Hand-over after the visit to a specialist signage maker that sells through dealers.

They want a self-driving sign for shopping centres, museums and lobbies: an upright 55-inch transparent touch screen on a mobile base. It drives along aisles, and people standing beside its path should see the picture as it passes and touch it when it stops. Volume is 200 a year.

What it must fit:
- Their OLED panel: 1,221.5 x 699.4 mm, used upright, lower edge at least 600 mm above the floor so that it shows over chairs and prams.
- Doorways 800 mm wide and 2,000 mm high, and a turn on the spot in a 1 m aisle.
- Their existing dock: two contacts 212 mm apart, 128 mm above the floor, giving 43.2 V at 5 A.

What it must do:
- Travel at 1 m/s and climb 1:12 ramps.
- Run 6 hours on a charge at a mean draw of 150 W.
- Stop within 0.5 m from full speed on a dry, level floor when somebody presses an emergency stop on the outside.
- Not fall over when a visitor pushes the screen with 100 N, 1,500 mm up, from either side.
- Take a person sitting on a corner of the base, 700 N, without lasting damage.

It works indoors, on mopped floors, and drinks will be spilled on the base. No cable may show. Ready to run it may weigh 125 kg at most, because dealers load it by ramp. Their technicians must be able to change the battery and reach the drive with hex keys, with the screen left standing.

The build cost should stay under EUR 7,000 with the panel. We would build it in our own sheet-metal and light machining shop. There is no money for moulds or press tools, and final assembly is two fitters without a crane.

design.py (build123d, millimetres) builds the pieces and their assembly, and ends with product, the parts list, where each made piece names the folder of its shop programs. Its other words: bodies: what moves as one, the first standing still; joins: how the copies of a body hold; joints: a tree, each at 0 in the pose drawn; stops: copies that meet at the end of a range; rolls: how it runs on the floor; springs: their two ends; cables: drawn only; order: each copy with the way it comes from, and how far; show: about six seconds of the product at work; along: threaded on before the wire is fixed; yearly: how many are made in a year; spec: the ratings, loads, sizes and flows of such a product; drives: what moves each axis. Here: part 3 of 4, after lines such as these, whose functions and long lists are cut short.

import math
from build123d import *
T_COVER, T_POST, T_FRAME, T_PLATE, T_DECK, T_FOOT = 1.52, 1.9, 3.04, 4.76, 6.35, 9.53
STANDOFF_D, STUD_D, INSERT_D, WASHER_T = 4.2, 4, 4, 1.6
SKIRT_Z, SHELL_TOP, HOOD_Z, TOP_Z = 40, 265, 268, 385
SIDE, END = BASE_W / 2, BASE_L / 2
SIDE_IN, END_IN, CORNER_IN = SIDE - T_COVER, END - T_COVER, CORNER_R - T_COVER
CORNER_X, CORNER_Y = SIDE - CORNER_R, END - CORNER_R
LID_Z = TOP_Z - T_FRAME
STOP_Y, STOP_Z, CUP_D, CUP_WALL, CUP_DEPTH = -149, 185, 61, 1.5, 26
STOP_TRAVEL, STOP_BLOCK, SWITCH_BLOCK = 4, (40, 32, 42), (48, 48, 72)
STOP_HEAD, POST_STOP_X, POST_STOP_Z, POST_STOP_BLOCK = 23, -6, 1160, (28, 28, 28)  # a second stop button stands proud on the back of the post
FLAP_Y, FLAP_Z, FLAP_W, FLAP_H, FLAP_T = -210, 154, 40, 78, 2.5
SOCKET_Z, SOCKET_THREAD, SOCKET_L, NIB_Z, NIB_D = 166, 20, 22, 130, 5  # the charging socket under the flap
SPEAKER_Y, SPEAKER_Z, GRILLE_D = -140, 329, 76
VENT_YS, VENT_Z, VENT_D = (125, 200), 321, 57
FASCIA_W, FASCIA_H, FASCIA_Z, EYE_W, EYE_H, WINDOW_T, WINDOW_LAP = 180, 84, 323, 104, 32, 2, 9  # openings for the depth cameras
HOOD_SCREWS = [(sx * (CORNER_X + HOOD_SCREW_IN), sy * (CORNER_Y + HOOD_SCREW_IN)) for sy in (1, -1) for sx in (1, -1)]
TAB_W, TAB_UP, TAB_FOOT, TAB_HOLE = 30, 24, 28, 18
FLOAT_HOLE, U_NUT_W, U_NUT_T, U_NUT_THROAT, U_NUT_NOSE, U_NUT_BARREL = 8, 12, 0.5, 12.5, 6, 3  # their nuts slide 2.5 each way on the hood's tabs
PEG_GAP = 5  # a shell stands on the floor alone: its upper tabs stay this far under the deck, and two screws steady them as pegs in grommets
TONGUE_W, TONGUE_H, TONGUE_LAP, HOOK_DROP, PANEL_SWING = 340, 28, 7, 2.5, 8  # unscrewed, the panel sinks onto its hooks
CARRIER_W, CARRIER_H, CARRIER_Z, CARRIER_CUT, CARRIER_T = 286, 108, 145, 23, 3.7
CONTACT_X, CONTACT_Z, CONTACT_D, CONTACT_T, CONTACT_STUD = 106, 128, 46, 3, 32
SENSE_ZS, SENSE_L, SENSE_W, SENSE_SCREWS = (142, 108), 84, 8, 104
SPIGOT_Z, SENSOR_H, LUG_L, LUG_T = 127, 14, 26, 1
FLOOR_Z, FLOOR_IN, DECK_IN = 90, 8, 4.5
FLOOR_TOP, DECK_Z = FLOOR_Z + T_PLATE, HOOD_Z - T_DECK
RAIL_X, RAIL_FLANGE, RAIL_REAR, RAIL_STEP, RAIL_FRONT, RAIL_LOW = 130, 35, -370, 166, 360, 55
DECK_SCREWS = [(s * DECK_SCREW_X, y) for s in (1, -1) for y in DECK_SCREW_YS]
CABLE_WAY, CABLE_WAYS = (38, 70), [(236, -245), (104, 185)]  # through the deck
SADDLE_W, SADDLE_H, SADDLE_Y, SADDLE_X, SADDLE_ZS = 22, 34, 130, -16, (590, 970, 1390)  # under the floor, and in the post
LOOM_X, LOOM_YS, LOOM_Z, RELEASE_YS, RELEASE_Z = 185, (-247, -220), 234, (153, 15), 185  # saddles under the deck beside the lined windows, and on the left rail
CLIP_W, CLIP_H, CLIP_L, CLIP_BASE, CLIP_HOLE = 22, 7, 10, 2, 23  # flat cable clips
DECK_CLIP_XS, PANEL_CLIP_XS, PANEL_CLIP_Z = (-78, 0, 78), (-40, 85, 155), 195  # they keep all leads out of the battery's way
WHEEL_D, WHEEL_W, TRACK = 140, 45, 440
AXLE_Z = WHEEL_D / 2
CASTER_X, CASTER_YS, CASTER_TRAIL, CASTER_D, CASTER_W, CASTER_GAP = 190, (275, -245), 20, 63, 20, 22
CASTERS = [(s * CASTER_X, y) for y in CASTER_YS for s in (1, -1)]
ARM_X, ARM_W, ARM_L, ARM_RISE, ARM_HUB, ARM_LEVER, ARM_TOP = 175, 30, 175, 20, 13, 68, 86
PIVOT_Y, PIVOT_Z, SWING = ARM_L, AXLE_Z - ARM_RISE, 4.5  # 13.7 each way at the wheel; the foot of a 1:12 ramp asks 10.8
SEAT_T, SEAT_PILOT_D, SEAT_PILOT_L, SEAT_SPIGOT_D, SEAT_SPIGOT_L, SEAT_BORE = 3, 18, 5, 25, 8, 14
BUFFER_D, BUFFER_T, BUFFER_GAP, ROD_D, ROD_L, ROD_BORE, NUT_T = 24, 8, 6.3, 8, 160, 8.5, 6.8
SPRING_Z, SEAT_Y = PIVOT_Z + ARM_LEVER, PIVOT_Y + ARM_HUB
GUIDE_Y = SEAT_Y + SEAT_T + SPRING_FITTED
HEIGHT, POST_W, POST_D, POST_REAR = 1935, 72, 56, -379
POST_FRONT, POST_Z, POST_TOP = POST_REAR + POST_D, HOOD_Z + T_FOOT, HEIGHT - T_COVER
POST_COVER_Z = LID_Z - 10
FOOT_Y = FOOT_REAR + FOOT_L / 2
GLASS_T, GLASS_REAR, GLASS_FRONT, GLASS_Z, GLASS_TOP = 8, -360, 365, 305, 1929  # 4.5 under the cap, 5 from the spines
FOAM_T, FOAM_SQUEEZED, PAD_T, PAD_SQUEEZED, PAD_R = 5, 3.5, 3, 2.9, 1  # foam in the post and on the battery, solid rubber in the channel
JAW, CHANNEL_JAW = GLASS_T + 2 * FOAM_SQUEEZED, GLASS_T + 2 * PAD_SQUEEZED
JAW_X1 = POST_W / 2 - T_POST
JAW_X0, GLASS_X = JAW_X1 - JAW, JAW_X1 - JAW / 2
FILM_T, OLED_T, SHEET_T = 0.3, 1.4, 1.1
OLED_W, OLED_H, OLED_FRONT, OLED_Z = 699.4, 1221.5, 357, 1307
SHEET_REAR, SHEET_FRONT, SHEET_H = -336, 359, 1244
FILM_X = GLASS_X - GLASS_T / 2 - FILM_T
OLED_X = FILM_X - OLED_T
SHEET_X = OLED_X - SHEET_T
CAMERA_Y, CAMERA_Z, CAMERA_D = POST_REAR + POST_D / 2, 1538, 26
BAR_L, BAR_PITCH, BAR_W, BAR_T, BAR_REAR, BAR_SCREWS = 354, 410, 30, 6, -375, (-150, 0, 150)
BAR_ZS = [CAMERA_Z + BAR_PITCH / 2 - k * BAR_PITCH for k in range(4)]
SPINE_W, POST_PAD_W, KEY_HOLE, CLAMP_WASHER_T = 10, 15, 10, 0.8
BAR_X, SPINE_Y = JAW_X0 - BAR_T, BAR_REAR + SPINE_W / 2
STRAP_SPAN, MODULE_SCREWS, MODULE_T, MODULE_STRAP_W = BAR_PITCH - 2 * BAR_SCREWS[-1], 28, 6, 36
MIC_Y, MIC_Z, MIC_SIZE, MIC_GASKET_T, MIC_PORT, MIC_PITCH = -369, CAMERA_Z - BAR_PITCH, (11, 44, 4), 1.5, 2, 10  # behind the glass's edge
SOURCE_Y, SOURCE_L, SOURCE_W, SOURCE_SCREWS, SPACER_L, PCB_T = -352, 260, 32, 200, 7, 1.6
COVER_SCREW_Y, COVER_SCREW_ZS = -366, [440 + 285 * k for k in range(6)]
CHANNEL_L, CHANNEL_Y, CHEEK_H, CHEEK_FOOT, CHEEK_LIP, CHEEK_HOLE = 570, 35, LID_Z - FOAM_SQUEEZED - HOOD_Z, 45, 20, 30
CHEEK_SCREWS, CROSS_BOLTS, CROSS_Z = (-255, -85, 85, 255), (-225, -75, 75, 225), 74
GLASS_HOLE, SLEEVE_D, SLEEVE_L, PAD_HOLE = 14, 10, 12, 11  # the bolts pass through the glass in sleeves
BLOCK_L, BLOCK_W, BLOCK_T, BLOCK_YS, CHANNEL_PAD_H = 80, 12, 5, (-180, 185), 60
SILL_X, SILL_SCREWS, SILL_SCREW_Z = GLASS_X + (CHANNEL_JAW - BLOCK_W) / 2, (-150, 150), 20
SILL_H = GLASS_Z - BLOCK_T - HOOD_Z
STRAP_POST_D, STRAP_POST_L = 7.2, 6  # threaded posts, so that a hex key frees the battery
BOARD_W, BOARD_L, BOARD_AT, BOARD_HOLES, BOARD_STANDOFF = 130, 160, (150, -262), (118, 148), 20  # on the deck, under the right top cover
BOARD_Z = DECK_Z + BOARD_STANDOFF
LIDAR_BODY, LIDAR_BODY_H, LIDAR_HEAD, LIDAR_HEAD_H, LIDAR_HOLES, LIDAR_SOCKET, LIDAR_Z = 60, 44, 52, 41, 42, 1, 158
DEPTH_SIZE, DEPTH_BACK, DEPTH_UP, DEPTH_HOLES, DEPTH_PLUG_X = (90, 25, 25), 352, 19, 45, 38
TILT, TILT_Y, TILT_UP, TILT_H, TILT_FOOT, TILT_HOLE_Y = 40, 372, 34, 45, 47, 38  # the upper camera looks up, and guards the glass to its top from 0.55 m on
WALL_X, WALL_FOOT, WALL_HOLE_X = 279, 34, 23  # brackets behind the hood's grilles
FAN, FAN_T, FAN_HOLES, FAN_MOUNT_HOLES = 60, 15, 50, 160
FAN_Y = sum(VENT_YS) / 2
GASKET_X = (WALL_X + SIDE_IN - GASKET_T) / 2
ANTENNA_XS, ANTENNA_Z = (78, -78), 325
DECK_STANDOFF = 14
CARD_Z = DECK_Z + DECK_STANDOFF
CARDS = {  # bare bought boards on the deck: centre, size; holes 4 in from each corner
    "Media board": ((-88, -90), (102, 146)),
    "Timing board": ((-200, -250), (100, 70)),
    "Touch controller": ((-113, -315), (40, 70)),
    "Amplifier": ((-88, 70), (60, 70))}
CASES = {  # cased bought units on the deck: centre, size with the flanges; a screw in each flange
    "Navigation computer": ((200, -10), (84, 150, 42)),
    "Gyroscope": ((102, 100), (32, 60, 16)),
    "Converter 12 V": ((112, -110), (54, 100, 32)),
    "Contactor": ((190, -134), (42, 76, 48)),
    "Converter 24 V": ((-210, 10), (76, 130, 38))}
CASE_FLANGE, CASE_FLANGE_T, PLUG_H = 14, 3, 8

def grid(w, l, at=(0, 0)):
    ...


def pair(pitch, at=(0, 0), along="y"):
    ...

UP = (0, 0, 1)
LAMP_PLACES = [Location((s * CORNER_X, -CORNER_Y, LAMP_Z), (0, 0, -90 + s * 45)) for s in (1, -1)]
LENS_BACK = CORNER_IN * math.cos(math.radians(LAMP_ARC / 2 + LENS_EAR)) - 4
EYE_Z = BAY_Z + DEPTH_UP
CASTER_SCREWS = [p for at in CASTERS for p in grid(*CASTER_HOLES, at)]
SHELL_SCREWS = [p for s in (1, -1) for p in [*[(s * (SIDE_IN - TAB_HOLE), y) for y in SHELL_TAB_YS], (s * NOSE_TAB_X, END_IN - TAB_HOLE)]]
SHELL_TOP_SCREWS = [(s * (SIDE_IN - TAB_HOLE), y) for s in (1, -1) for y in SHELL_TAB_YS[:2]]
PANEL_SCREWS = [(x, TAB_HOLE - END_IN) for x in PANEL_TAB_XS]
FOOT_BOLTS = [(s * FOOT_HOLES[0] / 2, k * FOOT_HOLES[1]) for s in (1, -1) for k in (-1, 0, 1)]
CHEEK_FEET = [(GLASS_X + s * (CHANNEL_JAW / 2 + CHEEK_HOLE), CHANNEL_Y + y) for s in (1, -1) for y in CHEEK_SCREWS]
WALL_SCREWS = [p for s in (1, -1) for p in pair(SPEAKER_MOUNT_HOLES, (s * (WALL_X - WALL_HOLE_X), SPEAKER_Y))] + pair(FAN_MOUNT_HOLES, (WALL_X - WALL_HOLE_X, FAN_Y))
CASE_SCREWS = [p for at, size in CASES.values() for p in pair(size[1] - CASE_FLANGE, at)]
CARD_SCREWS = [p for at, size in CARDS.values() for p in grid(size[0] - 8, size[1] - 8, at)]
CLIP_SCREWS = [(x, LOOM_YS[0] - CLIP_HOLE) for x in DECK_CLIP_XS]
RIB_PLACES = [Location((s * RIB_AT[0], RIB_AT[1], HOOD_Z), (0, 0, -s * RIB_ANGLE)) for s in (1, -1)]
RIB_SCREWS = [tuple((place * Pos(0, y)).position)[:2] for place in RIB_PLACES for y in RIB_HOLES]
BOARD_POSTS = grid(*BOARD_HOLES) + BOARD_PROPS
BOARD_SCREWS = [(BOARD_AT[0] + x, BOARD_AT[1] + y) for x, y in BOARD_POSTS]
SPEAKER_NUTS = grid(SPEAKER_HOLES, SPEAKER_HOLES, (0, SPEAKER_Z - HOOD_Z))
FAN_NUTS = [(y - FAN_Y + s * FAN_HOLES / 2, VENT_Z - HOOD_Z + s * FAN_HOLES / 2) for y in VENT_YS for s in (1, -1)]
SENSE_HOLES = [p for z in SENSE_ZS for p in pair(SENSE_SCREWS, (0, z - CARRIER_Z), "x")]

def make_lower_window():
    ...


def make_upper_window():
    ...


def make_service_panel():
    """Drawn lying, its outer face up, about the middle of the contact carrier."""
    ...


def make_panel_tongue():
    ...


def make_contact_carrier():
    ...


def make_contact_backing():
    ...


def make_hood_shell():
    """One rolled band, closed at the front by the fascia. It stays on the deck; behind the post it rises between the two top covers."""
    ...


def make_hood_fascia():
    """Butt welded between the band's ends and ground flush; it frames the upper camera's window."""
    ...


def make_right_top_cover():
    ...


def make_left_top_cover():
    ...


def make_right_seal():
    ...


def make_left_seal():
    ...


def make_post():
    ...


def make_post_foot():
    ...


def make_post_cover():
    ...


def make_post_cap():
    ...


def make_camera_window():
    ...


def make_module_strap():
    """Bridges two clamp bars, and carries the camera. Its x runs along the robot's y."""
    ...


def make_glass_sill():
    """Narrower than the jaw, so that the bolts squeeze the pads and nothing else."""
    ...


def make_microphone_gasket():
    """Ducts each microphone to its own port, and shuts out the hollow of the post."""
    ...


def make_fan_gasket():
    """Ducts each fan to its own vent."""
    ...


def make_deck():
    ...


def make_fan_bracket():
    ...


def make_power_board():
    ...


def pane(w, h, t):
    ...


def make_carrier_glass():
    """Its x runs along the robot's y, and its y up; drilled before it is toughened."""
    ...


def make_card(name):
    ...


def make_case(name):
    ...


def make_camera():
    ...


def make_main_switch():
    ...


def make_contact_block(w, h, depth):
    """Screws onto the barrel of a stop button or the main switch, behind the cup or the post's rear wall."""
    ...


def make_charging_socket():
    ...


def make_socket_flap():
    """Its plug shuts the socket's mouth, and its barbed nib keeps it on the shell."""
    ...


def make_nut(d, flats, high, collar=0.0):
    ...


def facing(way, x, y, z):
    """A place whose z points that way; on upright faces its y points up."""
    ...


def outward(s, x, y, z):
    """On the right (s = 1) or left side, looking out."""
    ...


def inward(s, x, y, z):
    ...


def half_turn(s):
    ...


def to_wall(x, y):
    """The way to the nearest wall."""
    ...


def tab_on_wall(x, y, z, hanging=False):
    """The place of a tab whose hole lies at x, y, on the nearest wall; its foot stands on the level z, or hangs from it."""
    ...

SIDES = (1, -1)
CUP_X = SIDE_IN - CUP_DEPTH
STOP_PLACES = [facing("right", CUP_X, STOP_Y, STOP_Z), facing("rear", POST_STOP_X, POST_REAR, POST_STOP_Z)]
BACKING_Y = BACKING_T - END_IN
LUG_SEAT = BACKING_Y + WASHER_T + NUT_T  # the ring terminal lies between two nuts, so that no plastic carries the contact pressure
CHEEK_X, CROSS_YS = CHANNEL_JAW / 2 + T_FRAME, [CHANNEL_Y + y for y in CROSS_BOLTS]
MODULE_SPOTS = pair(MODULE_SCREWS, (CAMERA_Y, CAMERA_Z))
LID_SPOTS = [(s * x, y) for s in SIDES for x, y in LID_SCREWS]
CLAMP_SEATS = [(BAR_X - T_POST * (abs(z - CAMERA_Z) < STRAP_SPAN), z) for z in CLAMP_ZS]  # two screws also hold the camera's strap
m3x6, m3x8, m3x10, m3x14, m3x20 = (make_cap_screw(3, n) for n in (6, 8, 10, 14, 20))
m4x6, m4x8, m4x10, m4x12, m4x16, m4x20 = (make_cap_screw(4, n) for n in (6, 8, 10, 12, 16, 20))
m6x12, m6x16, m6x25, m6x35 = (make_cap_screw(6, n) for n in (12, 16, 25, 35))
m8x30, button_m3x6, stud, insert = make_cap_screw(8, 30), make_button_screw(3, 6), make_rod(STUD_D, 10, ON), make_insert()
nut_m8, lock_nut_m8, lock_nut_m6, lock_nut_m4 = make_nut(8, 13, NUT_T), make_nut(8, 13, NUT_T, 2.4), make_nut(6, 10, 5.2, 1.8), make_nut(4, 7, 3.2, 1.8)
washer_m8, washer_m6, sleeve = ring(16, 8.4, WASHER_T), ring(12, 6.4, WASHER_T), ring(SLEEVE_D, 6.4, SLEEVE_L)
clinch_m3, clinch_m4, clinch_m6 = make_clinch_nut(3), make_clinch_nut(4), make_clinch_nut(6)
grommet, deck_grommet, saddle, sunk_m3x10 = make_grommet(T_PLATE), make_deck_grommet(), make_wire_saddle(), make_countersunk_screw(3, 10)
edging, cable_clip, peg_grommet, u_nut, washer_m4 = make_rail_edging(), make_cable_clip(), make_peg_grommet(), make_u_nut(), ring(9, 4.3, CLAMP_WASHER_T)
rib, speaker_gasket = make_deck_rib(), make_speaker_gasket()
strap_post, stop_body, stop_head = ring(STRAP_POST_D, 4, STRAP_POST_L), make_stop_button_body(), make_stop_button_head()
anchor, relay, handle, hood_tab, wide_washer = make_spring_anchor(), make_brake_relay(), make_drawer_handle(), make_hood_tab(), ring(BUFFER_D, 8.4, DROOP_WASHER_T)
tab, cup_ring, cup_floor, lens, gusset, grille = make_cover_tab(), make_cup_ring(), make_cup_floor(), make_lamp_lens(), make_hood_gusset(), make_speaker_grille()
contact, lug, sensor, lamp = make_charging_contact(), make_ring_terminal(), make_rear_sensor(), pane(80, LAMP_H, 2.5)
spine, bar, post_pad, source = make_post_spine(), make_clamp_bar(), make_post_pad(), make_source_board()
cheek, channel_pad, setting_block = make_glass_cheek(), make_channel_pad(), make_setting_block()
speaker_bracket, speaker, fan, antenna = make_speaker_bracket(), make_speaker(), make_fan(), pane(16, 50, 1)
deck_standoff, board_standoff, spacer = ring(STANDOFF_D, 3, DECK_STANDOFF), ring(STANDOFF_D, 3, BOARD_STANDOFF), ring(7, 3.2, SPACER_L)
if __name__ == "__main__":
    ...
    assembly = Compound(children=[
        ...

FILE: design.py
        *[Pos(x, y, DECK_Z - PEG_GAP - T_COVER) * peg_grommet for x, y in SHELL_TOP_SCREWS],  # Peg grommet
        *[facing("down", x, y, FLOOR_Z) * m4x10 for x, y in SHELL_SCREWS],  # Shell screw
        *[Pos(x, y, HOOD_Z) * m4x20 for x, y in SHELL_TOP_SCREWS],  # Shell top screw
        *[place * lens for place in LAMP_PLACES],  # Lamp lens
        *[place * facing("left", LENS_BACK, 0, 0) * lamp for place in LAMP_PLACES],  # LED strip
        facing("rear", 0, END_IN, EYE_Z) * make_lower_window(),  # Lower window-1
        *[place * stop_body for place in STOP_PLACES],  # Stop button body
        *[place * stop_head for place in STOP_PLACES],  # Stop button head
        facing("right", CUP_X - T_COVER, STOP_Y, STOP_Z) * make_contact_block(*STOP_BLOCK),  # Stop contact block-1
        facing("rear", POST_STOP_X, POST_REAR + T_POST, POST_STOP_Z) * make_contact_block(*POST_STOP_BLOCK),  # Post stop block-1
        facing("left", -CUP_X, STOP_Y, STOP_Z) * make_main_switch(),  # Main switch knob-1
        facing("left", T_COVER - CUP_X, STOP_Y, STOP_Z) * make_contact_block(*SWITCH_BLOCK),  # Main switch-1
        facing("right", SIDE, FLAP_Y, SOCKET_Z) * make_charging_socket(),  # Charging socket-1
        facing("left", SIDE_IN, FLAP_Y, SOCKET_Z) * make_nut(SOCKET_THREAD, 24, 4),  # Socket nut-1
        facing("right", SIDE, FLAP_Y, SOCKET_Z) * make_socket_flap(),  # Socket flap-1

        Pos(0, 0, DECK_Z) * make_deck(),  # Deck-1
        *[Pos(x, y, DECK_Z) * deck_standoff for x, y in CARD_SCREWS],  # Deck standoff
        *[Pos(x, y, DECK_Z) * board_standoff for x, y in BOARD_SCREWS],  # Power board standoff
        *[facing("down", x, y, DECK_Z) * clinch_m6 for x, y in CHEEK_FEET],  # Deck nut
        *[Pos(x, y, DECK_Z) * deck_grommet for x, y in CABLE_WAYS],  # Deck grommet
        *[place * rib for place in RIB_PLACES],  # Deck rib
        *[facing("down", x, y, DECK_Z) * m6x16 for x, y in RIB_SCREWS],  # Rib screw
        *[facing("down", x, LOOM_YS[0], DECK_Z) * cable_clip for x in DECK_CLIP_XS],  # Cable clip
        *[facing("down", x, y, DECK_Z - CLIP_BASE) * m4x8 for x, y in CLIP_SCREWS],  # Clip screw
        *[Pos(x, y, HOOD_Z) * washer_m6 for x, y in DECK_SCREWS],  # Deck washer
        *[Pos(x, y, HOOD_Z + WASHER_T) * m6x16 for x, y in DECK_SCREWS],  # Deck screw
        Pos(0, FOOT_Y, HOOD_Z) * make_post_foot(),  # Post foot-1
        Pos(0, 0, POST_Z) * make_post(),  # Post-1
        *[Pos(GLASS_X, SPINE_Y, z) * spine for z in BAR_ZS],  # Post spine
        facing("right", POST_W / 2, CAMERA_Y, CAMERA_Z) * make_camera_window(),  # Camera window-1
        *[facing("right", T_COVER + T_POST - POST_W / 2, COVER_SCREW_Y, z) * clinch_m3 for z in COVER_SCREW_ZS],  # Post nut
        *[facing("front", SADDLE_X, POST_REAR + T_POST, z) * saddle for z in SADDLE_ZS],  # Wire saddle
        *[facing("down", s * LOOM_X, y, DECK_Z) * Rot(0, 0, 90) * saddle for s in SIDES for y in LOOM_YS],  # Wire saddle
        *[facing("left", -RAIL_X - T_FRAME, y, RELEASE_Z) * Rot(0, 0, 90) * saddle for y in RELEASE_YS],  # Wire saddle
        *[Pos(x, FOOT_Y + y, z) * washer_m8 for z in (POST_Z, DECK_Z - WASHER_T) for x, y in FOOT_BOLTS],  # Foot washer
        *[Pos(x, FOOT_Y + y, POST_Z + WASHER_T) * m8x30 for x, y in FOOT_BOLTS],  # Foot bolt
        *[facing("down", x, FOOT_Y + y, DECK_Z - WASHER_T) * lock_nut_m8 for x, y in FOOT_BOLTS],  # Foot nut
        *[Pos(GLASS_X + s * CHANNEL_JAW / 2, CHANNEL_Y, HOOD_Z) * half_turn(s) * cheek for s in SIDES],  # Glass cheek
        *[Pos(x, y, HOOD_Z + T_FRAME) * washer_m6 for x, y in CHEEK_FEET],  # Cheek washer
        *[Pos(x, y, HOOD_Z + T_FRAME + WASHER_T) * m6x16 for x, y in CHEEK_FEET],  # Cheek screw
        Pos(SILL_X, CHANNEL_Y, HOOD_Z) * make_glass_sill(),  # Glass sill-1
        *[facing("right", GLASS_X + CHEEK_X, CHANNEL_Y + y, HOOD_Z + SILL_SCREW_Z) * m4x12 for y in SILL_SCREWS],  # Sill screw
        *[Pos(SILL_X, y, HOOD_Z + SILL_H) * setting_block for y in BLOCK_YS],  # Setting block
        *[inward(s, s * GLASS_X + CHANNEL_JAW / 2, CHANNEL_Y, HOOD_Z + CROSS_Z) * channel_pad for s in SIDES],  # Channel pad
        *[inward(s, s * GLASS_X + JAW / 2, GLASS_REAR + POST_PAD_W / 2, z) * post_pad for s in SIDES for z in BAR_ZS],  # Post pad
        facing("right", GLASS_X - GLASS_T / 2, 0, 0) * make_carrier_glass(),  # Carrier glass-1

        facing("right", FILM_X, (SHEET_REAR + SHEET_FRONT) / 2, OLED_Z) * pane(SHEET_FRONT - SHEET_REAR, SHEET_H, FILM_T),  # Touch film-1
        facing("right", OLED_X, OLED_FRONT - OLED_W / 2, OLED_Z) * pane(OLED_W, OLED_H, OLED_T),  # OLED panel-1
        facing("right", SHEET_X, (SHEET_REAR + SHEET_FRONT) / 2, OLED_Z) * pane(SHEET_FRONT - SHEET_REAR, SHEET_H, SHEET_T),  # Rear glass-1
        *[facing("right", BAR_X - SPACER_L, SOURCE_Y, z) * source for z in BAR_ZS[:3]],  # Source board
        *[facing("right", GLASS_X - SLEEVE_L / 2, y, HOOD_Z + CROSS_Z) * sleeve for y in CROSS_YS],  # Glass sleeve
        *[outward(s, s * GLASS_X + CHEEK_X, y, HOOD_Z + CROSS_Z) * washer_m6 for s in SIDES for y in CROSS_YS],  # Cross washer
        *[facing("left", GLASS_X - CHEEK_X - WASHER_T, y, HOOD_Z + CROSS_Z) * m6x35 for y in CROSS_YS],  # Cross bolt
        *[facing("right", GLASS_X + CHEEK_X + WASHER_T, y, HOOD_Z + CROSS_Z) * lock_nut_m6 for y in CROSS_YS],  # Cross nut
        *[Pos(BAR_X + BAR_T / 2, BAR_REAR + BAR_W / 2, z) * bar for z in BAR_ZS],  # Clamp bar
        facing("right", BAR_X, CAMERA_Y, CAMERA_Z) * make_module_strap(),  # Module strap-1
        facing("right", BAR_X - T_POST, CAMERA_Y, CAMERA_Z) * make_camera(),  # Camera-1
        facing("left", JAW_X1, MIC_Y, MIC_Z) * make_microphone_gasket(),  # Microphone gasket-1
        facing("left", JAW_X1 - MIC_GASKET_T, MIC_Y, MIC_Z) * pane(*MIC_SIZE),  # Microphone array-1
        *[facing("right", BAR_X, y, z) * clinch_m3 for y, z in MODULE_SPOTS],  # Module nut
        *[facing("left", BAR_X - T_POST - MODULE_T, y, z) * m3x10 for y, z in MODULE_SPOTS],  # Module screw
        *[facing("left", x, SPINE_Y, z) * washer_m4 for x, z in CLAMP_SEATS],  # Clamp washer
        *[facing("left", x - CLAMP_WASHER_T, SPINE_Y, z) * m4x16 for x, z in CLAMP_SEATS],  # Clamp screw
        *[facing("left", BAR_X, y, z) * spacer for at in BAR_ZS[:3] for y, z in pair(SOURCE_SCREWS, (SOURCE_Y, at))],  # Board spacer
        *[facing("left", BAR_X - SPACER_L - PCB_T, y, z) * m3x14 for at in BAR_ZS[:3] for y, z in pair(SOURCE_SCREWS, (SOURCE_Y, at))],  # Source board screw

        Pos(*CARDS["Media board"][0], CARD_Z) * make_card("Media board"),  # Media board-1
        Pos(*CARDS["Timing board"][0], CARD_Z) * make_card("Timing board"),  # Timing board-1
        Pos(*CARDS["Touch controller"][0], CARD_Z) * make_card("Touch controller"),  # Touch controller-1
        Pos(*CARDS["Amplifier"][0], CARD_Z) * make_card("Amplifier"),  # Amplifier-1
        *[Pos(x, y, CARD_Z + PCB_T) * m3x6 for x, y in CARD_SCREWS],  # Board screw
        Pos(*CASES["Navigation computer"][0], HOOD_Z) * make_case("Navigation computer"),  # Navigation computer-1
        Pos(*CASES["Gyroscope"][0], HOOD_Z) * make_case("Gyroscope"),  # Gyroscope-1
        Pos(*CASES["Converter 12 V"][0], HOOD_Z) * make_case("Converter 12 V"),  # Converter 12 V-1
        Pos(*CASES["Converter 24 V"][0], HOOD_Z) * make_case("Converter 24 V"),  # Converter 24 V-1
        Pos(*CASES["Contactor"][0], HOOD_Z) * make_case("Contactor"),  # Contactor-1
        *[Pos(x, y, HOOD_Z + CASE_FLANGE_T) * m4x10 for x, y in CASE_SCREWS],  # Case screw
        Pos(*BOARD_AT, BOARD_Z) * make_power_board(),  # Power board-1
        *[Pos(x, y, BOARD_Z + PCB_T) * m3x6 for x, y in BOARD_SCREWS],  # Power board screw
        *[Pos(s * WALL_X, SPEAKER_Y, HOOD_Z) * half_turn(s) * speaker_bracket for s in SIDES],  # Speaker bracket
        *[outward(s, WALL_X - T_POST, SPEAKER_Y, SPEAKER_Z) * speaker for s in SIDES],  # Speaker
        *[outward(s, WALL_X, SPEAKER_Y + y, HOOD_Z + z) * clinch_m3 for s in SIDES for y, z in SPEAKER_NUTS],  # Speaker nut
        *[inward(s, WALL_X - T_POST - 3, SPEAKER_Y + y, HOOD_Z + z) * m3x8 for s in SIDES for y, z in SPEAKER_NUTS],  # Speaker screw
        *[outward(s, GASKET_X, SPEAKER_Y, SPEAKER_Z) * speaker_gasket for s in SIDES],  # Speaker gasket
        Pos(WALL_X, FAN_Y, HOOD_Z) * make_fan_bracket(),  # Fan bracket-1
        facing("right", GASKET_X, FAN_Y, VENT_Z) * make_fan_gasket(),  # Fan gasket-1
        *[facing("right", WALL_X - T_POST, y, VENT_Z) * fan for y in VENT_YS],  # Fan
        *[facing("right", WALL_X, FAN_Y + y, HOOD_Z + z) * clinch_m3 for y, z in FAN_NUTS],  # Fan nut
        *[facing("left", WALL_X - T_POST - FAN_T, FAN_Y + y, HOOD_Z + z) * m3x20 for y, z in FAN_NUTS],  # Fan screw
        *[Pos(x, y, HOOD_Z + T_POST) * m4x8 for x, y in WALL_SCREWS],  # Bracket screw

        Pos(0, 0, HOOD_Z) * make_hood_shell(),  # Hood shell-1
        facing("front", 0, END_IN, HOOD_Z) * make_hood_fascia(),  # Hood fascia-1
        *[tab_on_wall(x, y, LID_Z - U_NUT_T, hanging=True) * hood_tab for x, y in LID_SPOTS],  # Hood tab
        *[tab_on_wall(x, y, DECK_Z - PEG_GAP, hanging=True) * hood_tab for x, y in SHELL_TOP_SCREWS],  # Hood tab
        *[tab_on_wall(x, y, LID_Z - U_NUT_T) * Pos(-TAB_HOLE, 0) * u_nut for x, y in LID_SPOTS],  # Hood tab nut
        *[Location((sx * CORNER_X, sy * CORNER_Y, HOOD_Z), (0, 0, turn)) * gusset for sx, sy, turn in ((1, 1, 0), (-1, 1, 90), (1, -1, -90), (-1, -1, 180))],  # Hood gusset
        *[outward(s, SIDE_IN, SPEAKER_Y, SPEAKER_Z) * grille for s in SIDES],  # Speaker grille
        facing("rear", 0, END_IN, FASCIA_Z) * make_upper_window(),  # Upper window-1
        *[facing("rear", x, END_IN - WINDOW_T, ANTENNA_Z) * antenna for x in ANTENNA_XS],  # Antenna
        *[Pos(x, y, HOOD_Z + T_FRAME) * m4x10 for x, y in HOOD_SCREWS],  # Hood screw
        Pos(0, 0, LID_Z) * make_right_top_cover(),  # Right top cover-1
        Pos(0, 0, LID_Z) * make_left_top_cover(),  # Left top cover-1
        Pos(0, 0, LID_Z - FOAM_T) * make_right_seal(),  # Right seal-1
        Pos(0, 0, LID_Z - FOAM_T) * make_left_seal(),  # Left seal-1
        *[Pos(x, y, TOP_Z) * sunk_m3x10 for x, y in LID_SPOTS],  # Top cover screw
        Pos(0, 0, POST_COVER_Z) * make_post_cover(),  # Post cover-1
        Pos(0, POST_REAR + POST_D / 2, POST_TOP) * make_post_cap(),  # Post cap-1
        *[facing("left", -POST_W / 2, COVER_SCREW_Y, z) * button_m3x6 for z in COVER_SCREW_ZS],  # Post cover screw

        facing("rear", 0, -END, CARRIER_Z) * make_service_panel(),  # Service panel-1
        facing("front", 0, -END_IN, HOOD_Z + TONGUE_LAP - TONGUE_H / 2) * make_panel_tongue(),  # Panel tongue-1
        *[tab_on_wall(x, y, FLOOR_Z, hanging=True) * tab for x, y in PANEL_SCREWS],  # Cover tab
        *[tab_on_wall(x, y, FLOOR_TOP + HOOK_DROP) * tab for x, y in PANEL_SCREWS[::2]],  # Cover tab
        facing("rear", 0, -END, CARRIER_Z) * make_contact_carrier(),  # Contact carrier-1
        facing("rear", 0, -END_IN, CARRIER_Z) * make_contact_backing(),  # Contact backing-1
        *[facing("rear", s * CONTACT_X, -END - CARRIER_T, CONTACT_Z) * contact for s in SIDES],  # Charging contact
        *[facing("front", s * CONTACT_X, BACKING_Y, CONTACT_Z) * washer_m8 for s in SIDES],  # Contact washer
        *[facing("front", s * CONTACT_X, BACKING_Y + WASHER_T, CONTACT_Z) * nut_m8 for s in SIDES],  # Contact nut
        *[facing("front", s * CONTACT_X, LUG_SEAT, CONTACT_Z) * lug for s in SIDES],  # Ring terminal
        *[facing("front", s * CONTACT_X, LUG_SEAT + LUG_T, CONTACT_Z) * lock_nut_m8 for s in SIDES],  # Terminal nut
        *[facing("front", x, BACKING_Y, CARRIER_Z + z) * insert for x, z in SENSE_HOLES],  # Sensor insert
        facing("rear", 0, BACKING_Y, SENSE_ZS[0]) * sensor,  # Ultrasonic sensor-1
        facing("rear", 0, BACKING_Y, SENSE_ZS[1]) * sensor,  # Dock receiver-1
        *[facing("front", x, BACKING_Y + 2, CARRIER_Z + z) * m3x6 for x, z in SENSE_HOLES],  # Sensor screw
        *[facing("front", x, -END_IN, PANEL_CLIP_Z) * cable_clip for x in PANEL_CLIP_XS],  # Cable clip
        *[facing("down", x, y, FLOOR_Z - T_COVER) * m4x6 for x, y in PANEL_SCREWS],  # Panel screw
    ])


# ================================================================ product
def copies(name, *numbers):
    """copies("Pin", 3) is Pin-1 to Pin-3; copies("Pin", 2, 4) is Pin-2 to Pin-4."""
    first, last = (1, *numbers)[-2:]
    return [f"{name}-{k}" for k in range(first, last + 1)]


def made(name, material, finish, **more):
    return name, {"folder": name.lower().replace(" ", "_"), "material": material, "finish": finish, **more}


def bought(name, what, finish, grams, material=None, **more):
    return name, {"bought": what, "finish": finish, "grams": grams, **({"material": material} if material else {}), **more}


def thread(male, d, pitch, start, end):
    return {"male": male, "d": d, "pitch": pitch, "from": list(start), "to": list(end)}


def put(names, way=UP, travel=60, **more):
    return {"put": [names] if isinstance(names, str) else names, "from": list(way), "travel": travel, **more}


def move(names, *path):
    return {"put": [names] if isinstance(names, str) else names, "path": [list(p) for p in path]}


def first(*names):
    return {"put": list(names)}


def group(name, *steps):
    return {"group": name, "steps": list(steps)}


DOWN, RIGHT, LEFT, FRONT, REAR = (0, 0, -1), (1, 0, 0), (-1, 0, 0), (0, 1, 0), (0, -1, 0)
GREY, BLACK, ZINC = "#4b4b50 paint", "black paint", "zinc steel"
DC01, S235, ALU, ALU_SHEET, EPDM = "steel DC01", "mild steel S235", "aluminium 6061-T6", "aluminium 5052-H32", "rubber EPDM"
HUB_MOTOR = "5.5 inch brushless hub servo motor 36 V 200 W, 6 N m rated, 15 N m peak, with Hall sensors and 4096 count encoder"
CASTER = "twin-wheel swivel plate caster 63 mm, polyurethane, 80 kg"
PANEL = "55 inch transparent OLED panel 1920 x 1080, 24 V 110 W, with its source boards"
STOP = "emergency stop push button 22 mm, 40 mm mushroom head, twist to release"
STANDARD = {
    "ISO4762 M3x6": ["Power board screw", "Depth camera screw", "Lidar screw", "Board screw", "Sensor screw"], "ISO4762 M3x8": ["Speaker screw"],
    "ISO4762 M3x10": ["Module screw"], "ISO4762 M3x14": ["Source board screw"], "ISO4762 M3x20": ["Fan screw"], "ISO7380 M3x6": ["Post cover screw"],
    "ISO10642 M3x10": ["Top cover screw"], "ISO4762 M4x6": ["Panel screw", "Strap screw"],
    "ISO4762 M4x8": ["Drawer screw", "Fuse holder screw", "Relay screw", "Mount screw", "Bridge screw", "Bracket screw", "Clip screw"],
    "ISO4762 M4x10": ["Driver screw", "Shell screw", "Case screw", "Hood screw", "Drawer stop screw"], "ISO4762 M4x12": ["Sill screw"], "ISO4762 M4x20": ["Shell top screw"],
    "ISO4762 M4x16": ["Clamp screw"], "ISO4762 M6x12": ["Caster screw, thread lock", "Bay screw"], "ISO4762 M6x16": ["Fork screw, thread lock", "Deck screw", "Cheek screw", "Rib screw"],
    "ISO4762 M6x25": ["Cap screw, thread lock"], "ISO4762 M6x35": ["Cross bolt"], "ISO4762 M8x30": ["Foot bolt"], f"ROD M8x{ROD_L}": ["Spring rod"],
    "ISO4032 M8": ["Rod nut", "Contact nut"], "ISO7040 M8": ["Droop nut", "Foot nut", "Terminal nut"], "ISO7040 M6": ["Cross nut"], "ISO10511 M4": ["Drawer nut"],
    "ISO7089 M8": ["Contact washer", "Foot washer"], "ISO7089 M6": ["Deck washer", "Cheek washer", "Cross washer"], "ISO7089 M4": ["Clamp washer"],
    "CLINCH M3": ["Post nut", "Module nut", "Speaker nut", "Fan nut"], "CLINCH M4": ["Tab nut", "Handle nut"], "CLINCH M6": ["Rail nut", "Floor nut", "Deck nut"],
    f"STANDOFF M3x{BOARD_STANDOFF}": ["Power board standoff"], f"STANDOFF M3x{DECK_STANDOFF}": ["Deck standoff"], "STUD M4x10": ["Drawer stud"],
    "INSERT M3x4": ["Sensor insert"], "DIN6799 9": ["Pin clip"]}
BARREL, COLLAR = [thread(True, 22, 1.5, (0, 0, -T_COVER), (0, 0, -14))], [thread(False, 22, 1.5, (0, 0, 0), (0, 0, -14))]

pieces = dict([
    *[made(n, DC01, GREY) for n in ("Right shell", "Left shell", "Slot floor", "Slot roof", "Slot wall", "Slot lintel", "Cover tab", "Service panel", "Panel tongue",
                                    "Hood shell", "Hood fascia", "Hood tab", "Speaker grille", "Post cover", "Post cap")],
    *[made(n, ALU_SHEET, GREY) for n in ("Right top cover", "Left top cover")],
    made("Cup ring", S235, BLACK), made("Cup floor", DC01, BLACK),
    *[made(n, S235, GREY) for n in ("Hood gusset", "Post", "Post foot", "Post spine")],
    *[made(n, S235, BLACK) for n in ("Floor plate", "Right rail", "Left rail", "Front bulkhead", "Side bulkhead", "Spring anchor", "Glass cheek")],
    made("Shaft cap", "steel C45", ZINC),
    *[made(n, DC01, ZINC) for n in ("Battery drawer", "Battery strap", "Drawer handle", "Speaker bracket", "Fan bracket", "Module strap")],
    *[made(n, ALU_SHEET, "aluminium") for n in ("Deck", "Bay plate", "Lidar bridge", "Camera mount", "Tilted mount")],
    *[made(n, ALU, "aluminium") for n in ("Swing arm", "Pivot fork", "Clamp bar", "Glass sill", "Deck rib")],
    *[made(n, EPDM, "black rubber") for n in ("Buffer", "Channel pad", "Setting block")],
    *[made(n, "foam", "black rubber") for n in ("Post pad", "Battery pad", "Right seal", "Left seal", "Slot seal", "Slot wall seal", "Microphone gasket", "Speaker gasket", "Fan gasket")],  # closed-cell EPDM
    *[made(n, "acetal (POM)", "white plastic") for n in ("Spring seat", "Spring guide")],
    made("Pivot pin", "steel C45", "blackened steel"), made("Suspension spring", "spring steel", "blackened steel"),
    made("Lamp lens", "acrylic", "#8c8c92 plastic"), made("Camera window", "acrylic", "#9a9ca0 plastic"),
    made("Lower window", "acrylic", "#16161a plastic"), made("Upper window", "acrylic", "#16161a plastic"),  # black, and clear to infrared
    made("Contact carrier", "ABS V0", "#3a3a3a plastic"), made("Contact backing", "ABS V0", "#3a3a3a plastic"),
    made("Charging contact", "brass C360", "nickel"), made("Power board", "FR4", "green"),
    bought("Wheel motor stator", HUB_MOTOR, "steel", 1300, "steel"), bought("Wheel motor rotor", HUB_MOTOR, "#2c2c2e paint", 950, "aluminium"),
    bought("Tyre", HUB_MOTOR, "black rubber", 290, "rubber"),
    bought("Wheel bearing inner ring", HUB_MOTOR, "steel", 17, "steel"), bought("Wheel bearing outer ring", HUB_MOTOR, "steel", 22, "steel"),  # 6003-2RS
    bought("Caster plate", CASTER, ZINC, 230, "steel"), bought("Caster fork", CASTER, "#2c2c2e paint", 200, "aluminium"),
    bought("Caster wheel", CASTER, "#1e1e20 plastic", 150, "polyurethane"),
    bought("Pivot bush", "flanged sintered bronze bush 12 x 18 x 12, ISO 2795", "bronze", 16, "sintered bronze"),
    bought("Floor grommet", "nylon snap grommet for a 20 mm hole, 4.8 mm wall", "black plastic", 2, "PA6"),
    bought("Droop washer", "large plain washer M8, 8.4 x 24 x 2, ISO 7093", ZINC, 6, "steel"),
    bought("Deck grommet", "nylon snap grommet for a 38 x 70 opening, 6.4 mm wall", "black plastic", 5, "PA6"),
    bought("Rail edging", "nylon grommet edging for 3 mm sheet, cut to length", "black plastic", 8, "PA6"),
    bought("Cable clip", "nylon flat cable clip 22 x 7, self-adhesive, with a hole for M4", "white plastic", 2, "PA6"),
    bought("Peg grommet", "rubber grommet 4 x 8 x 11 for 1.5 mm sheet", "black rubber", 0.3, EPDM),
    bought("Hood tab nut", "clip-on U nut M3 with a threaded barrel, for 1.5 mm sheet", "blackened steel", 2, "spring steel",
           threads=[thread(False, 3, 0.5, (0, 0, -T_COVER), (0, 0, -T_COVER - U_NUT_T - U_NUT_BARREL))]),
    bought("Wire saddle", "self-adhesive nylon wire saddle 22 x 34", "white plastic", 2.5, "PA6"),
    bought("Glass sleeve", "nylon spacer 6.4 x 10 x 12", "white plastic", 0.6, "PA6"),
    bought("Carrier glass", "toughened low-iron glass 8 mm, polished edges, cut and drilled to size", "clear", 23520, "glass"),
    bought("Touch film", "projected capacitive touch film 55 inch, 10 points", "clear", 360, "PET"),
    bought("OLED panel", PANEL, "smoked glass", 3000, "glass"), bought("Source board", PANEL, "green plastic", 35, "FR4"),
    bought("Rear glass", "chemically toughened glass 1.1 mm, cut to size", "clear", 2380, "glass"),
    bought("Board spacer", "nylon spacer 3.2 x 7 x 7", "white plastic", 0.3, "PA6"),
    bought("Battery", "LiFePO4 battery 38.4 V 25 Ah 960 Wh with protection board, thermistor and CAN charge gauge", "#27497a plastic", 9500),
    bought("Fuse holder", "MIDI fuse holder with fuse 58 V 30 A", "black plastic", 45),
    bought("Contactor", "DC contactor 48 V 50 A with auxiliary contact, coil 12 V 4 W", "black plastic", 190),
    bought("Brake relay", "power relay, 3 changeover contacts 16 A, coil 12 V 1.3 W, flange mount", "#d8d8d0 plastic", 70),
    bought("Motor driver", "dual hub servo motor driver 24-48 V, 2 x 15 A, 30 A peak, CAN", "black paint", 420),
    bought("Navigation computer", "fanless navigation computer 12 V 12 W with Wi-Fi", "#303236 paint", 550),
    bought("Gyroscope", "single-axis gyroscope sensor 5 V", "#b03020 paint", 40),
    bought("Converter 12 V", "DC-DC converter 30-60 V to 12 V 6 A", "aluminium", 230),
    bought("Converter 24 V", "DC-DC converter 30-60 V to 24 V 10 A", "aluminium", 520),
    bought("Media board", "Android media player board, quad core, 4 GB, 12 V 6 W", "green plastic", 140, "FR4"),
    bought("Timing board", "OLED timing controller board 24 V", "green plastic", 60, "FR4"),
    bought("Touch controller", "capacitive touch controller board, USB 5 V", "green plastic", 18, "FR4"),
    bought("Amplifier", "class D stereo amplifier board 24 V", "#1f4f9c plastic", 35, "FR4"),
    bought("Speaker", "3 inch loudspeaker 8 ohm 10 W", "black plastic", 230), bought("Fan", "fan 60 x 15, 12 V 1.2 W", "black plastic", 40),
    bought("Lidar", "2D lidar scanner 905 nm, 270 degrees, 25 m, 12 V 2 W", "#141416 plastic", 160,
           threads=[thread(False, 3, 0.5, (x, y, 0), (x, y, 8)) for x, y in grid(LIDAR_HOLES, LIDAR_HOLES)]),
    bought("Depth camera", "depth camera 79 x 63 degrees, USB 5 V 2 W", "#8a8c90 paint", 75,
           threads=[thread(False, 3, 0.5, (x, 0, 0), (x, 8, 0)) for x, _ in pair(DEPTH_HOLES, along="x")]),
    bought("Camera", "4K camera module, USB 5 V", "black plastic", 10), bought("Microphone array", "microphone array module, 4 capsules, USB 5 V", "black plastic", 8),
    bought("Ultrasonic sensor", "ultrasonic range sensor 5 V", "#232325 plastic", 22),
    bought("Dock receiver", "infrared docking receiver sensor 5 V", "#232325 plastic", 18),
    bought("Antenna", "self-adhesive Wi-Fi antenna 2.4 and 5 GHz", "black plastic", 2), bought("LED strip", "self-adhesive LED strip 12 V 1 W", "white plastic", 3),
    bought("Stop button body", STOP, "black plastic", 20, threads=BARREL), bought("Stop button head", STOP, "#c0202c plastic", 14),
    bought("Stop contact block", "switch contact block for a 22 mm stop button, 2 normally closed, 6 A", "#2a2a2a plastic", 40, threads=COLLAR),
    bought("Post stop block", "low switch contact block for a 22 mm stop button, 28 mm deep, 2 normally closed, 3 A", "#2a2a2a plastic", 25, threads=COLLAR),
    bought("Strap post", "self-clinching threaded standoff M4 x 6, flush head", ZINC, 1.3, "steel", threads=[thread(False, 4, 0.7, (0, 0, 0), (0, 0, STRAP_POST_L))]),
    bought("Main switch knob", "rotary knob operator 22 mm", "#202022 plastic", 25, threads=BARREL),
    bought("Main switch", "DC cam main switch 60 V 40 A, on - off - push, 5 poles, for a 22 mm operator", "#2a2a2a plastic", 190, threads=COLLAR),
    bought("Charging socket", "panel charging socket M20, 2 poles and a pilot pin, 60 V 10 A", "nickel", 22,
           threads=[thread(True, SOCKET_THREAD, 1, (0, 0, 0), (0, 0, -SOCKET_L))]),
    bought("Socket flap", "rubber dust flap for an M20 panel socket", "#48484d rubber", 8, "rubber"),
    bought("Ring terminal", "crimp ring terminal M8 for 2.5 mm2", "tin", 2, "copper"),
    bought("Socket nut", "panel nut M20 x 1", "nickel", 5, "brass", threads=[thread(False, SOCKET_THREAD, 1, (0, 0, 0), (0, 0, 4))]),
    *[(name, {"bought": what}) for what, names in STANDARD.items() for name in names]])
pieces["Top cover screw"]["finish"] = GREY  # painted heads

CLINCHED = {"Floor plate-1": copies("Floor nut", len(CASTER_SCREWS)), "Right rail-1": copies("Rail nut", 4), "Left rail-1": copies("Rail nut", 5, 8),
            "Deck-1": copies("Deck standoff", 16) + copies("Power board standoff", len(BOARD_POSTS)) + copies("Deck nut", 8), "Post-1": copies("Post nut", 6),
            "Battery drawer-1": copies("Drawer stud", 4) + copies("Strap post", 4), "Fan bracket-1": copies("Fan nut", 4), "Contact backing-1": copies("Sensor insert", 4),
            "Module strap-1": copies("Module nut", 2), "Drawer handle-2": copies("Handle nut", 2), **{f"Cover tab-{k}": [f"Tab nut-{k}"] for k in range(1, 9)},
            **{f"Speaker bracket-{k}": copies("Speaker nut", 4 * k - 3, 4 * k) for k in (1, 2)}}
HANDS = {1: "Right", 2: "Left"}
SHELL_TABS = {k: (copies("Cover tab", 4 * k - 3, 4 * k), copies("Hood tab", 7 + 2 * k, 8 + 2 * k)) for k in HANDS}  # on the floor, under the deck
PANEL_TABS = copies("Cover tab", 9, 13)  # three under the floor, and two hooks over it

joins = [
    # MIG stitch welds in the frame, all outside the drawer's way
    *[[n, "Floor plate-1", "weld"] for n in ("Right rail-1", "Left rail-1", "Front bulkhead-1", *copies("Side bulkhead", 2), *copies("Spring anchor", 2))],
    *[[n, f"{hand} rail-1", "weld"] for k, hand in HANDS.items() for n in ("Front bulkhead-1", f"Side bulkhead-{k}", f"Spring anchor-{k}")],
    # TIG on the covers, ground flush outside; tabs and tongue are spot welded
    *[[n, f"{hand} shell-1", "weld"] for k, hand in HANDS.items() for n in (f"Slot floor-{k}", f"Slot lintel-{k}", f"Cup ring-{k}", *SHELL_TABS[k][0], *SHELL_TABS[k][1])],
    *[[f"{a}-{k}", f"{b}-{k}", "weld"] for k in HANDS for a, b in (("Slot wall", "Slot floor"), ("Slot wall", "Slot roof"), ("Slot lintel", "Slot roof"),
                                                                   ("Cup floor", "Cup ring"))],
    *[[n, "Hood shell-1", "weld"] for n in ("Hood fascia-1", *copies("Hood tab", 8), *copies("Hood gusset", 4), *copies("Speaker grille", 2))],
    *[[n, "Service panel-1", "weld"] for n in ("Panel tongue-1", *PANEL_TABS)],
    *[[n, "Post-1", "weld"] for n in ("Post foot-1", *copies("Post spine", 4))], ["Post cap-1", "Post cover-1", "weld"],
    # self-clinching nuts, studs and standoffs; the sensors' inserts are knurled and melted in, not pressed cold
    *[[n, sheet, "press"] for sheet, names in CLINCHED.items() for n in names],
    *[[f"Pivot bush-{k}", f"Swing arm-{(k + 1) // 2}", "press"] for k in range(1, 5)],
    *[j for k in (1, 2) for j in ([f"Pin clip-{k}", f"Pivot pin-{k}", "snap"], [f"Floor grommet-{k}", "Floor plate-1", "snap"])],
    *[[n, "Deck-1", "snap"] for n in copies("Deck grommet", 2)], ["Socket flap-1", "Right shell-1", "snap"],
    *[[f"Rail edging-{k}", f"{hand} rail-1", "snap"] for k, hand in HANDS.items()], *[[f"Peg grommet-{k}", f"Hood tab-{k + 8}", "snap"] for k in range(1, 5)],
    *[[f"Hood tab nut-{k}", f"Hood tab-{k}", "clamp"] for k in range(1, 9)],
    *[[f"Buffer-{k}", f"Spring rod-{2 - k % 2}", "press"] for k in range(1, 5)],
    # optically clear adhesive in the screen, silicone under windows and lenses; pads, seals, saddles, lamps and antennas stick by their own tape
    ["Touch film-1", "Carrier glass-1", "glue"], ["OLED panel-1", "Touch film-1", "glue"], ["Rear glass-1", "OLED panel-1", "glue"],
    ["Lower window-1", "Right shell-1", "glue"], ["Upper window-1", "Hood fascia-1", "glue"], ["Camera window-1", "Post-1", "glue"],
    ["Microphone gasket-1", "Post-1", "glue"], ["Microphone array-1", "Microphone gasket-1", "glue"],
    *[j for k, hand in HANDS.items() for j in ([f"Lamp lens-{k}", f"{hand} shell-1", "glue"], [f"{hand} seal-1", f"{hand} top cover-1", "glue"])],
    *[j for k in (1, 2) for j in ([f"LED strip-{k}", f"Lamp lens-{k}", "glue"], [f"Antenna-{k}", "Upper window-1", "glue"],
                                  [f"Channel pad-{k}", f"Glass cheek-{k}", "glue"], [f"Setting block-{k}", "Glass sill-1", "glue"])],
    *[[f"Battery pad-{k}", f"Battery strap-{(k + 1) // 2}", "glue"] for k in range(1, 5)],
    *[[f"Wire saddle-{k}", on, "glue"] for k, on in enumerate(2 * ["Floor plate-1"] + 3 * ["Post-1"] + 4 * ["Deck-1"] + 2 * ["Left rail-1"], 1)],
    *[[n, "Service panel-1", "glue"] for n in copies("Cable clip", 4, 6)],
    *[j for k in (1, 2) for j in ([f"Slot seal-{k}", f"Slot floor-{k}", "glue"], [f"Slot wall seal-{k}", f"Slot wall-{k}", "glue"])],
    *[[f"Speaker gasket-{k}", f"Speaker bracket-{k}", "glue"] for k in (1, 2)], ["Fan gasket-1", "Fan bracket-1", "glue"],
    *[j for k in range(1, 5) for j in ([f"Post pad-{k}", "Post-1", "glue"], [f"Post pad-{k + 4}", f"Clamp bar-{k}", "glue"],
                                       [f"Post pad-{k + 4}", "Carrier glass-1", "glue"])]]

bodies, joints, stops, springs, drives = {"chassis": ["Floor plate-1"]}, [], [], [], []
for k, (s, side) in enumerate(zip(SIDES, ("right", "left")), 1):
    bodies[f"{side} arm"] = [f"Swing arm-{k}", f"Spring seat-{k}", f"Shaft cap-{k}", f"Wheel motor stator-{k}", *copies("Pivot bush", 2 * k - 1, 2 * k),
                             *copies("Wheel bearing inner ring", 2 * k - 1, 2 * k), *copies("Cap screw, thread lock", 4 * k - 3, 4 * k)]
    bodies[f"{side} wheel"] = [f"Wheel motor rotor-{k}", f"Tyre-{k}", *copies("Wheel bearing outer ring", 2 * k - 1, 2 * k)]
    joints += [{"name": f"{side} suspension", "type": "hinge", "on": "chassis", "moves": f"{side} arm", "at": [s * ARM_X, PIVOT_Y, PIVOT_Z], "axis": [-1, 0, 0],
                "range": [-SWING, SWING]},
               {"name": f"{side} wheel", "type": "hinge", "on": f"{side} arm", "moves": f"{side} wheel", "at": [s * TRACK / 2, 0, AXLE_Z], "axis": [-1, 0, 0]}]
    stops += [{"joint": f"{side} suspension", "at": SWING, "between": [f"Spring seat-{k}", f"Buffer-{k}"]},
              {"joint": f"{side} suspension", "at": -SWING, "between": [f"Swing arm-{k}", f"Buffer-{k + 2}"]}]
    springs.append({"copy": f"Suspension spring-{k}", "from": ["chassis", [s * ARM_X, GUIDE_Y, SPRING_Z]], "to": [f"{side} arm", [s * ARM_X, SEAT_Y + SEAT_T, SPRING_Z]]})
    drives.append({"joint": f"{side} wheel", "by": [f"Wheel motor stator-{k}", f"Wheel motor rotor-{k}"], "rated": 6, "peak": 15, "speed": 820, "brake": False})
CASTER_NAMES = [f"{end} {side} caster" for end in ("front", "rear") for side in ("right", "left")]
for k, (name, (x, y)) in enumerate(zip(CASTER_NAMES, CASTERS), 1):
    bodies[f"{name} fork"], bodies[f"{name} wheel"] = [f"Caster fork-{k}"], [f"Caster wheel-{k}"]
    joints += [{"name": f"{name} swivel", "type": "hinge", "on": "chassis", "moves": f"{name} fork", "at": [x, y, FLOOR_Z - 14], "axis": [0, 0, 1]},
               {"name": f"{name} wheel", "type": "hinge", "on": f"{name} fork", "moves": f"{name} wheel", "at": [x, y - CASTER_TRAIL, CASTER_D / 2], "axis": [-1, 0, 0]}]
for k, (name, spot, way) in enumerate((("stop button", [CUP_X, STOP_Y, STOP_Z], [-1, 0, 0]),
                                       ("post stop button", [POST_STOP_X, POST_REAR, POST_STOP_Z], [0, 1, 0])), 1):
    bodies[name] = [f"Stop button head-{k}"]
    joints.append({"name": name, "type": "slide", "on": "chassis", "moves": name, "at": spot, "axis": way,
                   "range": [0, STOP_TRAVEL],
                   "holds_by": [f"Stop button head-{k}", f"Stop button body-{k}"]})
    stops += [{"joint": name, "at": at, "between": [f"Stop button head-{k}", f"Stop button body-{k}"]} for at in (0, STOP_TRAVEL)]


def suspension_steps(k, s):
    # The spring goes in held short by a clamp, which comes off once the droop nut is on; the clamp is left out
    out = (s, 0, 0)
    return [group(f"arm {k}", first(f"Swing arm-{k}"), put(f"Pivot bush-{2 * k - 1}", RIGHT), put(f"Pivot bush-{2 * k}", LEFT)),
            put(f"Pivot fork-{k}", DOWN), put(copies("Fork screw, thread lock", 4 * k - 3, 4 * k)),
            put(f"@arm {k}", DOWN, 110), put(f"Pivot pin-{k}", out, 90), put(f"Pin clip-{k}", DOWN, 30),
            group(f"spring {k}", first(f"Spring guide-{k}"), put(f"Buffer-{k}", REAR), put(f"Suspension spring-{k}", REAR, 90), put(f"Spring seat-{k}", REAR)),
            move(f"@spring {k}", (0, SEAT_PILOT_L + 1, 0), (0, 0, 100)), put(f"Rod nut-{k}", UP, 100), put(f"Spring rod-{k}", REAR, ROD_L + 5),
            put(f"Rod nut-{k + 2}", FRONT, 20),
            put(f"Buffer-{k + 2}", REAR, 35), put(f"Droop washer-{k}", REAR, 35), put(f"Droop nut-{k}", REAR, 35),
            put([f"Wheel motor stator-{k}", f"Wheel motor rotor-{k}", f"Tyre-{k}", *copies("Wheel bearing inner ring", 2 * k - 1, 2 * k),
                 *copies("Wheel bearing outer ring", 2 * k - 1, 2 * k)], DOWN, 160),
            put(f"Shaft cap-{k}", DOWN), put(copies("Cap screw, thread lock", 4 * k - 3, 4 * k), DOWN)]


def clinched(sheet, way):
    """A piece with its nuts, studs or standoffs pressed in."""
    return group(sheet, first(sheet), put(CLINCHED[sheet], way, 20))


def depth_camera_steps(k, mount, tilt):
    ahead = (0, round(math.cos(math.radians(tilt)), 4), round(math.sin(math.radians(tilt)), 4))
    return [group(f"depth camera {k}", first(mount), put(f"Depth camera-{k}", ahead), put(copies("Depth camera screw", 2 * k - 1, 2 * k), [-v for v in ahead], 8)),
            put(f"@depth camera {k}"), put(copies("Mount screw", 2 * k - 1, 2 * k))]


def shell_steps(k, s, *fittings):
    # In service a plain hex key reaches the lower screws under the skirt, the robot standing on its wheels.
    back, (low, high) = (-s, 0, 0), SHELL_TABS[k]
    return [group(f"slot {k}", first(f"Slot floor-{k}"), put(f"Slot wall-{k}"), put(f"Slot roof-{k}")),
            group(f"cup {k}", first(f"Cup ring-{k}"), put(f"Cup floor-{k}", back)), *[clinched(n, UP) for n in low],
            group(f"shell {k}", first(f"{HANDS[k]} shell-1"), put(f"@slot {k}", UP, 100), put(f"Slot lintel-{k}"), put(f"@cup {k}", back),
                  *[put(f"@{n}", DOWN, 100) for n in low], put(high, UP, 40), put(copies("Peg grommet", 2 * k - 1, 2 * k), UP, 20),
                  *[move(f"{n}-{k}", (-s * 10, 10, 0), (-s * 100, 0, 0)) for n in ("Lamp lens", "LED strip")],
                  put(f"Slot seal-{k}", FRONT, 100), put(f"Slot wall seal-{k}", FRONT, 100), *fittings),
            move(f"@shell {k}", (0, 0, 1), (s * 360, 0, 0)), put(copies("Shell screw", 4 * k - 3, 4 * k), DOWN, 100), put(copies("Shell top screw", 2 * k - 1, 2 * k))]


order = [
    # frame and running gear
    first("Floor plate-1"), put(CLINCHED["Floor plate-1"], UP, 20), put(["Front bulkhead-1", *copies("Side bulkhead", 2), *copies("Spring anchor", 2)], UP, 200),
    clinched("Right rail-1", DOWN), clinched("Left rail-1", DOWN), put(["@Right rail-1", "@Left rail-1"], UP, 200),
    put(copies("Floor grommet", 2), UP, 20), put(copies("Wire saddle", 2), DOWN, 20),
    put("Rail edging-1", RIGHT, 20), put(["Rail edging-2", *copies("Wire saddle", 10, 11)], LEFT, 20),
    *[put([f"Caster plate-{k}", f"Caster fork-{k}", f"Caster wheel-{k}"], DOWN, 100) for k in range(1, 5)], put(copies("Caster screw, thread lock", 16), DOWN, 100),
    *suspension_steps(1, 1), *suspension_steps(2, -1),
    # the front bay slides in from the front and the battery drawer from the rear, as they do in service; the fuse goes in last of all
    group("lidar", first("Lidar bridge-1"), put("Lidar-1"), put(copies("Lidar screw", 4), DOWN, 80)),

    group("bay", first("Bay plate-1"), put(["Motor driver-1", *copies("Brake relay", 2)]), put(copies("Driver screw", 4) + copies("Relay screw", 4)),
          *depth_camera_steps(1, "Camera mount-1", 0), put("@lidar", UP, 100), put(copies("Bridge screw", 4))),
    put("@bay", FRONT, 200), put(copies("Bay screw", 4), UP, 100),
    clinched("Drawer handle-2", DOWN),
    group("drawer", first("Battery drawer-1"), put(CLINCHED["Battery drawer-1"], DOWN, 20), put(["Drawer handle-1", "@Drawer handle-2"]),
          put("Fuse holder-1"), put(copies("Fuse holder screw", 2)), put("Battery-1"),
          *[group(f"strap {k}", first(f"Battery strap-{k}"), put(copies("Battery pad", 2 * k - 1, 2 * k), DOWN, 170)) for k in (1, 2)],
          put(["@strap 1", "@strap 2"], UP, 160), put(copies("Drawer nut", 4) + copies("Strap screw", 4), UP, 160)),
    put("@drawer", REAR, 560), put(copies("Drawer screw", 2)), put("Drawer stop screw-1", RIGHT, 20), put("Drawer stop screw-2", LEFT, 20),
    # deck and covers
    group("deck", first("Deck-1"), put(CLINCHED["Deck-1"], DOWN, 20), put(copies("Deck rib", 2)), put(copies("Rib screw", len(RIB_SCREWS)), DOWN),
          put(copies("Cable clip", 3) + copies("Wire saddle", 6, 9), DOWN), put(copies("Clip screw", 3), DOWN)),
    put("@deck", UP, 100), put(copies("Deck grommet", 2), UP, 20), put(copies("Deck washer", 8)), put(copies("Deck screw", 8)),
    *shell_steps(1, 1, put("Lower window-1", DOWN, 120), put(["Stop button body-1", "Stop button head-1", "Charging socket-1"], RIGHT),
                 put(["Stop contact block-1", "Socket nut-1"], LEFT), put("Socket flap-1", RIGHT)),
    *shell_steps(2, -1, put("Main switch knob-1", LEFT), put("Main switch-1", RIGHT)),
    *depth_camera_steps(2, "Tilted mount-1", TILT),
    group("hood", first("Hood shell-1"), put("Hood fascia-1", FRONT), put(copies("Hood gusset", 4), DOWN), put(copies("Hood tab", 8)),
          put("Speaker grille-1", RIGHT), put("Speaker grille-2", LEFT), put("Upper window-1", REAR), put(copies("Antenna", 2), REAR),
          *[put(f"Hood tab nut-{k}", [-v for v in to_wall(*at)], 25) for k, at in enumerate(LID_SPOTS, 1)]),
    put("@hood", UP, 130), put(copies("Hood screw", 4), UP, 130),
    group("post", first("Post-1"), put(CLINCHED["Post-1"], RIGHT, 20), put(copies("Post spine", 4), FRONT, 80), put("Post foot-1", DOWN),
          put("Camera window-1", LEFT, 20), move(copies("Post pad", 4), (-5, 0, 0), (0, 60, 0)), put(copies("Wire saddle", 3, 5), FRONT, 80),
          *[move(n, (-10, 0, 0), (0, 70, 0)) for n in ("Microphone gasket-1", "Microphone array-1")],
          put(["Stop button body-2", "Stop button head-2"], REAR), put("Post stop block-1", FRONT)),
    put("@post", UP, 130), put(copies("Foot washer", 6)), put(copies("Foot bolt", 6)), put(copies("Foot washer", 7, 12), DOWN, 25), put(copies("Foot nut", 6), DOWN, 25),
    clinched("Contact backing-1", FRONT),
    group("service panel", first("Service panel-1"), put(["Panel tongue-1", *PANEL_TABS], FRONT), put("Contact carrier-1", REAR),
          put("@Contact backing-1", FRONT), put(copies("Charging contact", 2), REAR),
          *[put(copies(n, 2), FRONT) for n in ("Contact washer", "Contact nut", "Ring terminal", "Terminal nut")],
          put(["Ultrasonic sensor-1", "Dock receiver-1"], FRONT), put(copies("Sensor screw", 4), FRONT), put(copies("Cable clip", 4, 6), FRONT)),
    {**move("@service panel", (0, 0, -TONGUE_LAP - 2), (0, -80, 0)), "turn": {"at": [0, -END_IN, HOOD_Z], "axis": list(LEFT), "angle": PANEL_SWING}},
    put(copies("Panel screw", 3), DOWN, 100),
    # the screen: clamp bars and source boards are fixed to it on the bench, so that nothing hangs on the panel's driver films
    group("cheek 1", first("Glass cheek-1"), put(["Channel pad-1", "Glass sill-1"], LEFT), put(copies("Sill screw", 2), RIGHT), put(copies("Setting block", 2), LEFT)),
    group("cheek 2", first("Glass cheek-2"), put("Channel pad-2", RIGHT)),
    put("@cheek 1", UP, 130), put(copies("Cheek washer", 4)), put(copies("Cheek screw", 4)),
    group("screen", first("Carrier glass-1"), put("Touch film-1", LEFT), put(copies("Post pad", 5, 8), LEFT), put(copies("Clamp bar", 4), LEFT),
          put(copies("Board spacer", 6), LEFT), put(["OLED panel-1", *copies("Source board", 3)], LEFT), put(copies("Source board screw", 6), LEFT),
          put("Rear glass-1", LEFT, 5)),
    move("@screen", (-3, 0, 0), (0, 0, 90), (0, 800, 0)), put(copies("Glass sleeve", 4), LEFT),
    move("@cheek 2", (-10, 0, 0), (0, 0, 130), (-300, 0, 0)), put(copies("Cross washer", 5, 8), LEFT), put(copies("Cross bolt", 4), LEFT),
    put(copies("Cross washer", 4), RIGHT, 20), put(copies("Cross nut", 4), RIGHT, 20), put(copies("Cheek washer", 5, 8)), put(copies("Cheek screw", 5, 8)),
    group("camera", first("Module strap-1"), put(CLINCHED["Module strap-1"], RIGHT), put("Camera-1", LEFT), put(copies("Module screw", 2), LEFT)),
    move("@camera", (-20, 0, 0), (0, 80, 0)),
    *[group(f"clamp screw {k}", first(f"Clamp screw-{k}"), put(f"Clamp washer-{k}", RIGHT, 20)) for k in range(1, 13)],
    put([f"@clamp screw {k}" for k in range(1, 13)], LEFT, 80),
    # speakers and fans are pushed outward onto their gaskets; then the electronics on the deck, and the last covers
    *[group(f"speaker {k}", first(f"Speaker bracket-{k}"), put(CLINCHED[f"Speaker bracket-{k}"], (s, 0, 0)), put(f"Speaker-{k}", (-s, 0, 0)),
            put(copies("Speaker screw", 4 * k - 3, 4 * k), (-s, 0, 0)), put(f"Speaker gasket-{k}", (s, 0, 0))) for k, s in enumerate(SIDES, 1)],
    group("fans", first("Fan bracket-1"), put(CLINCHED["Fan bracket-1"], RIGHT), put(copies("Fan", 2), LEFT), put(copies("Fan screw", 4), LEFT), put("Fan gasket-1", RIGHT)),
    move(["@speaker 1", "@fans"], (-4, 0, 0), (0, 0, 130)), move("@speaker 2", (4, 0, 0), (0, 0, 130)), put(copies("Bracket screw", 6), UP, 120),
    put([f"{n}-1" for n in (*CARDS, *CASES, "Power board")], UP, 130),
    put(copies("Board screw", 16) + copies("Case screw", len(CASE_SCREWS)) + copies("Power board screw", len(BOARD_POSTS))),
    group("post cover", first("Post cover-1"), put("Post cap-1")), move("@post cover", (-60, 0, 0), (0, 0, 30), (-60, 0, 0)), put(copies("Post cover screw", 6), LEFT),
    *[step for s, hand in zip(SIDES, HANDS.values()) for step in (group(f"{hand} top", first(f"{hand} top cover-1"), put(f"{hand} seal-1", DOWN)),
                                                                  move(f"@{hand} top", (0, 0, 10), (s * 330, 0, 0)))],
    put(copies("Top cover screw", 8))]
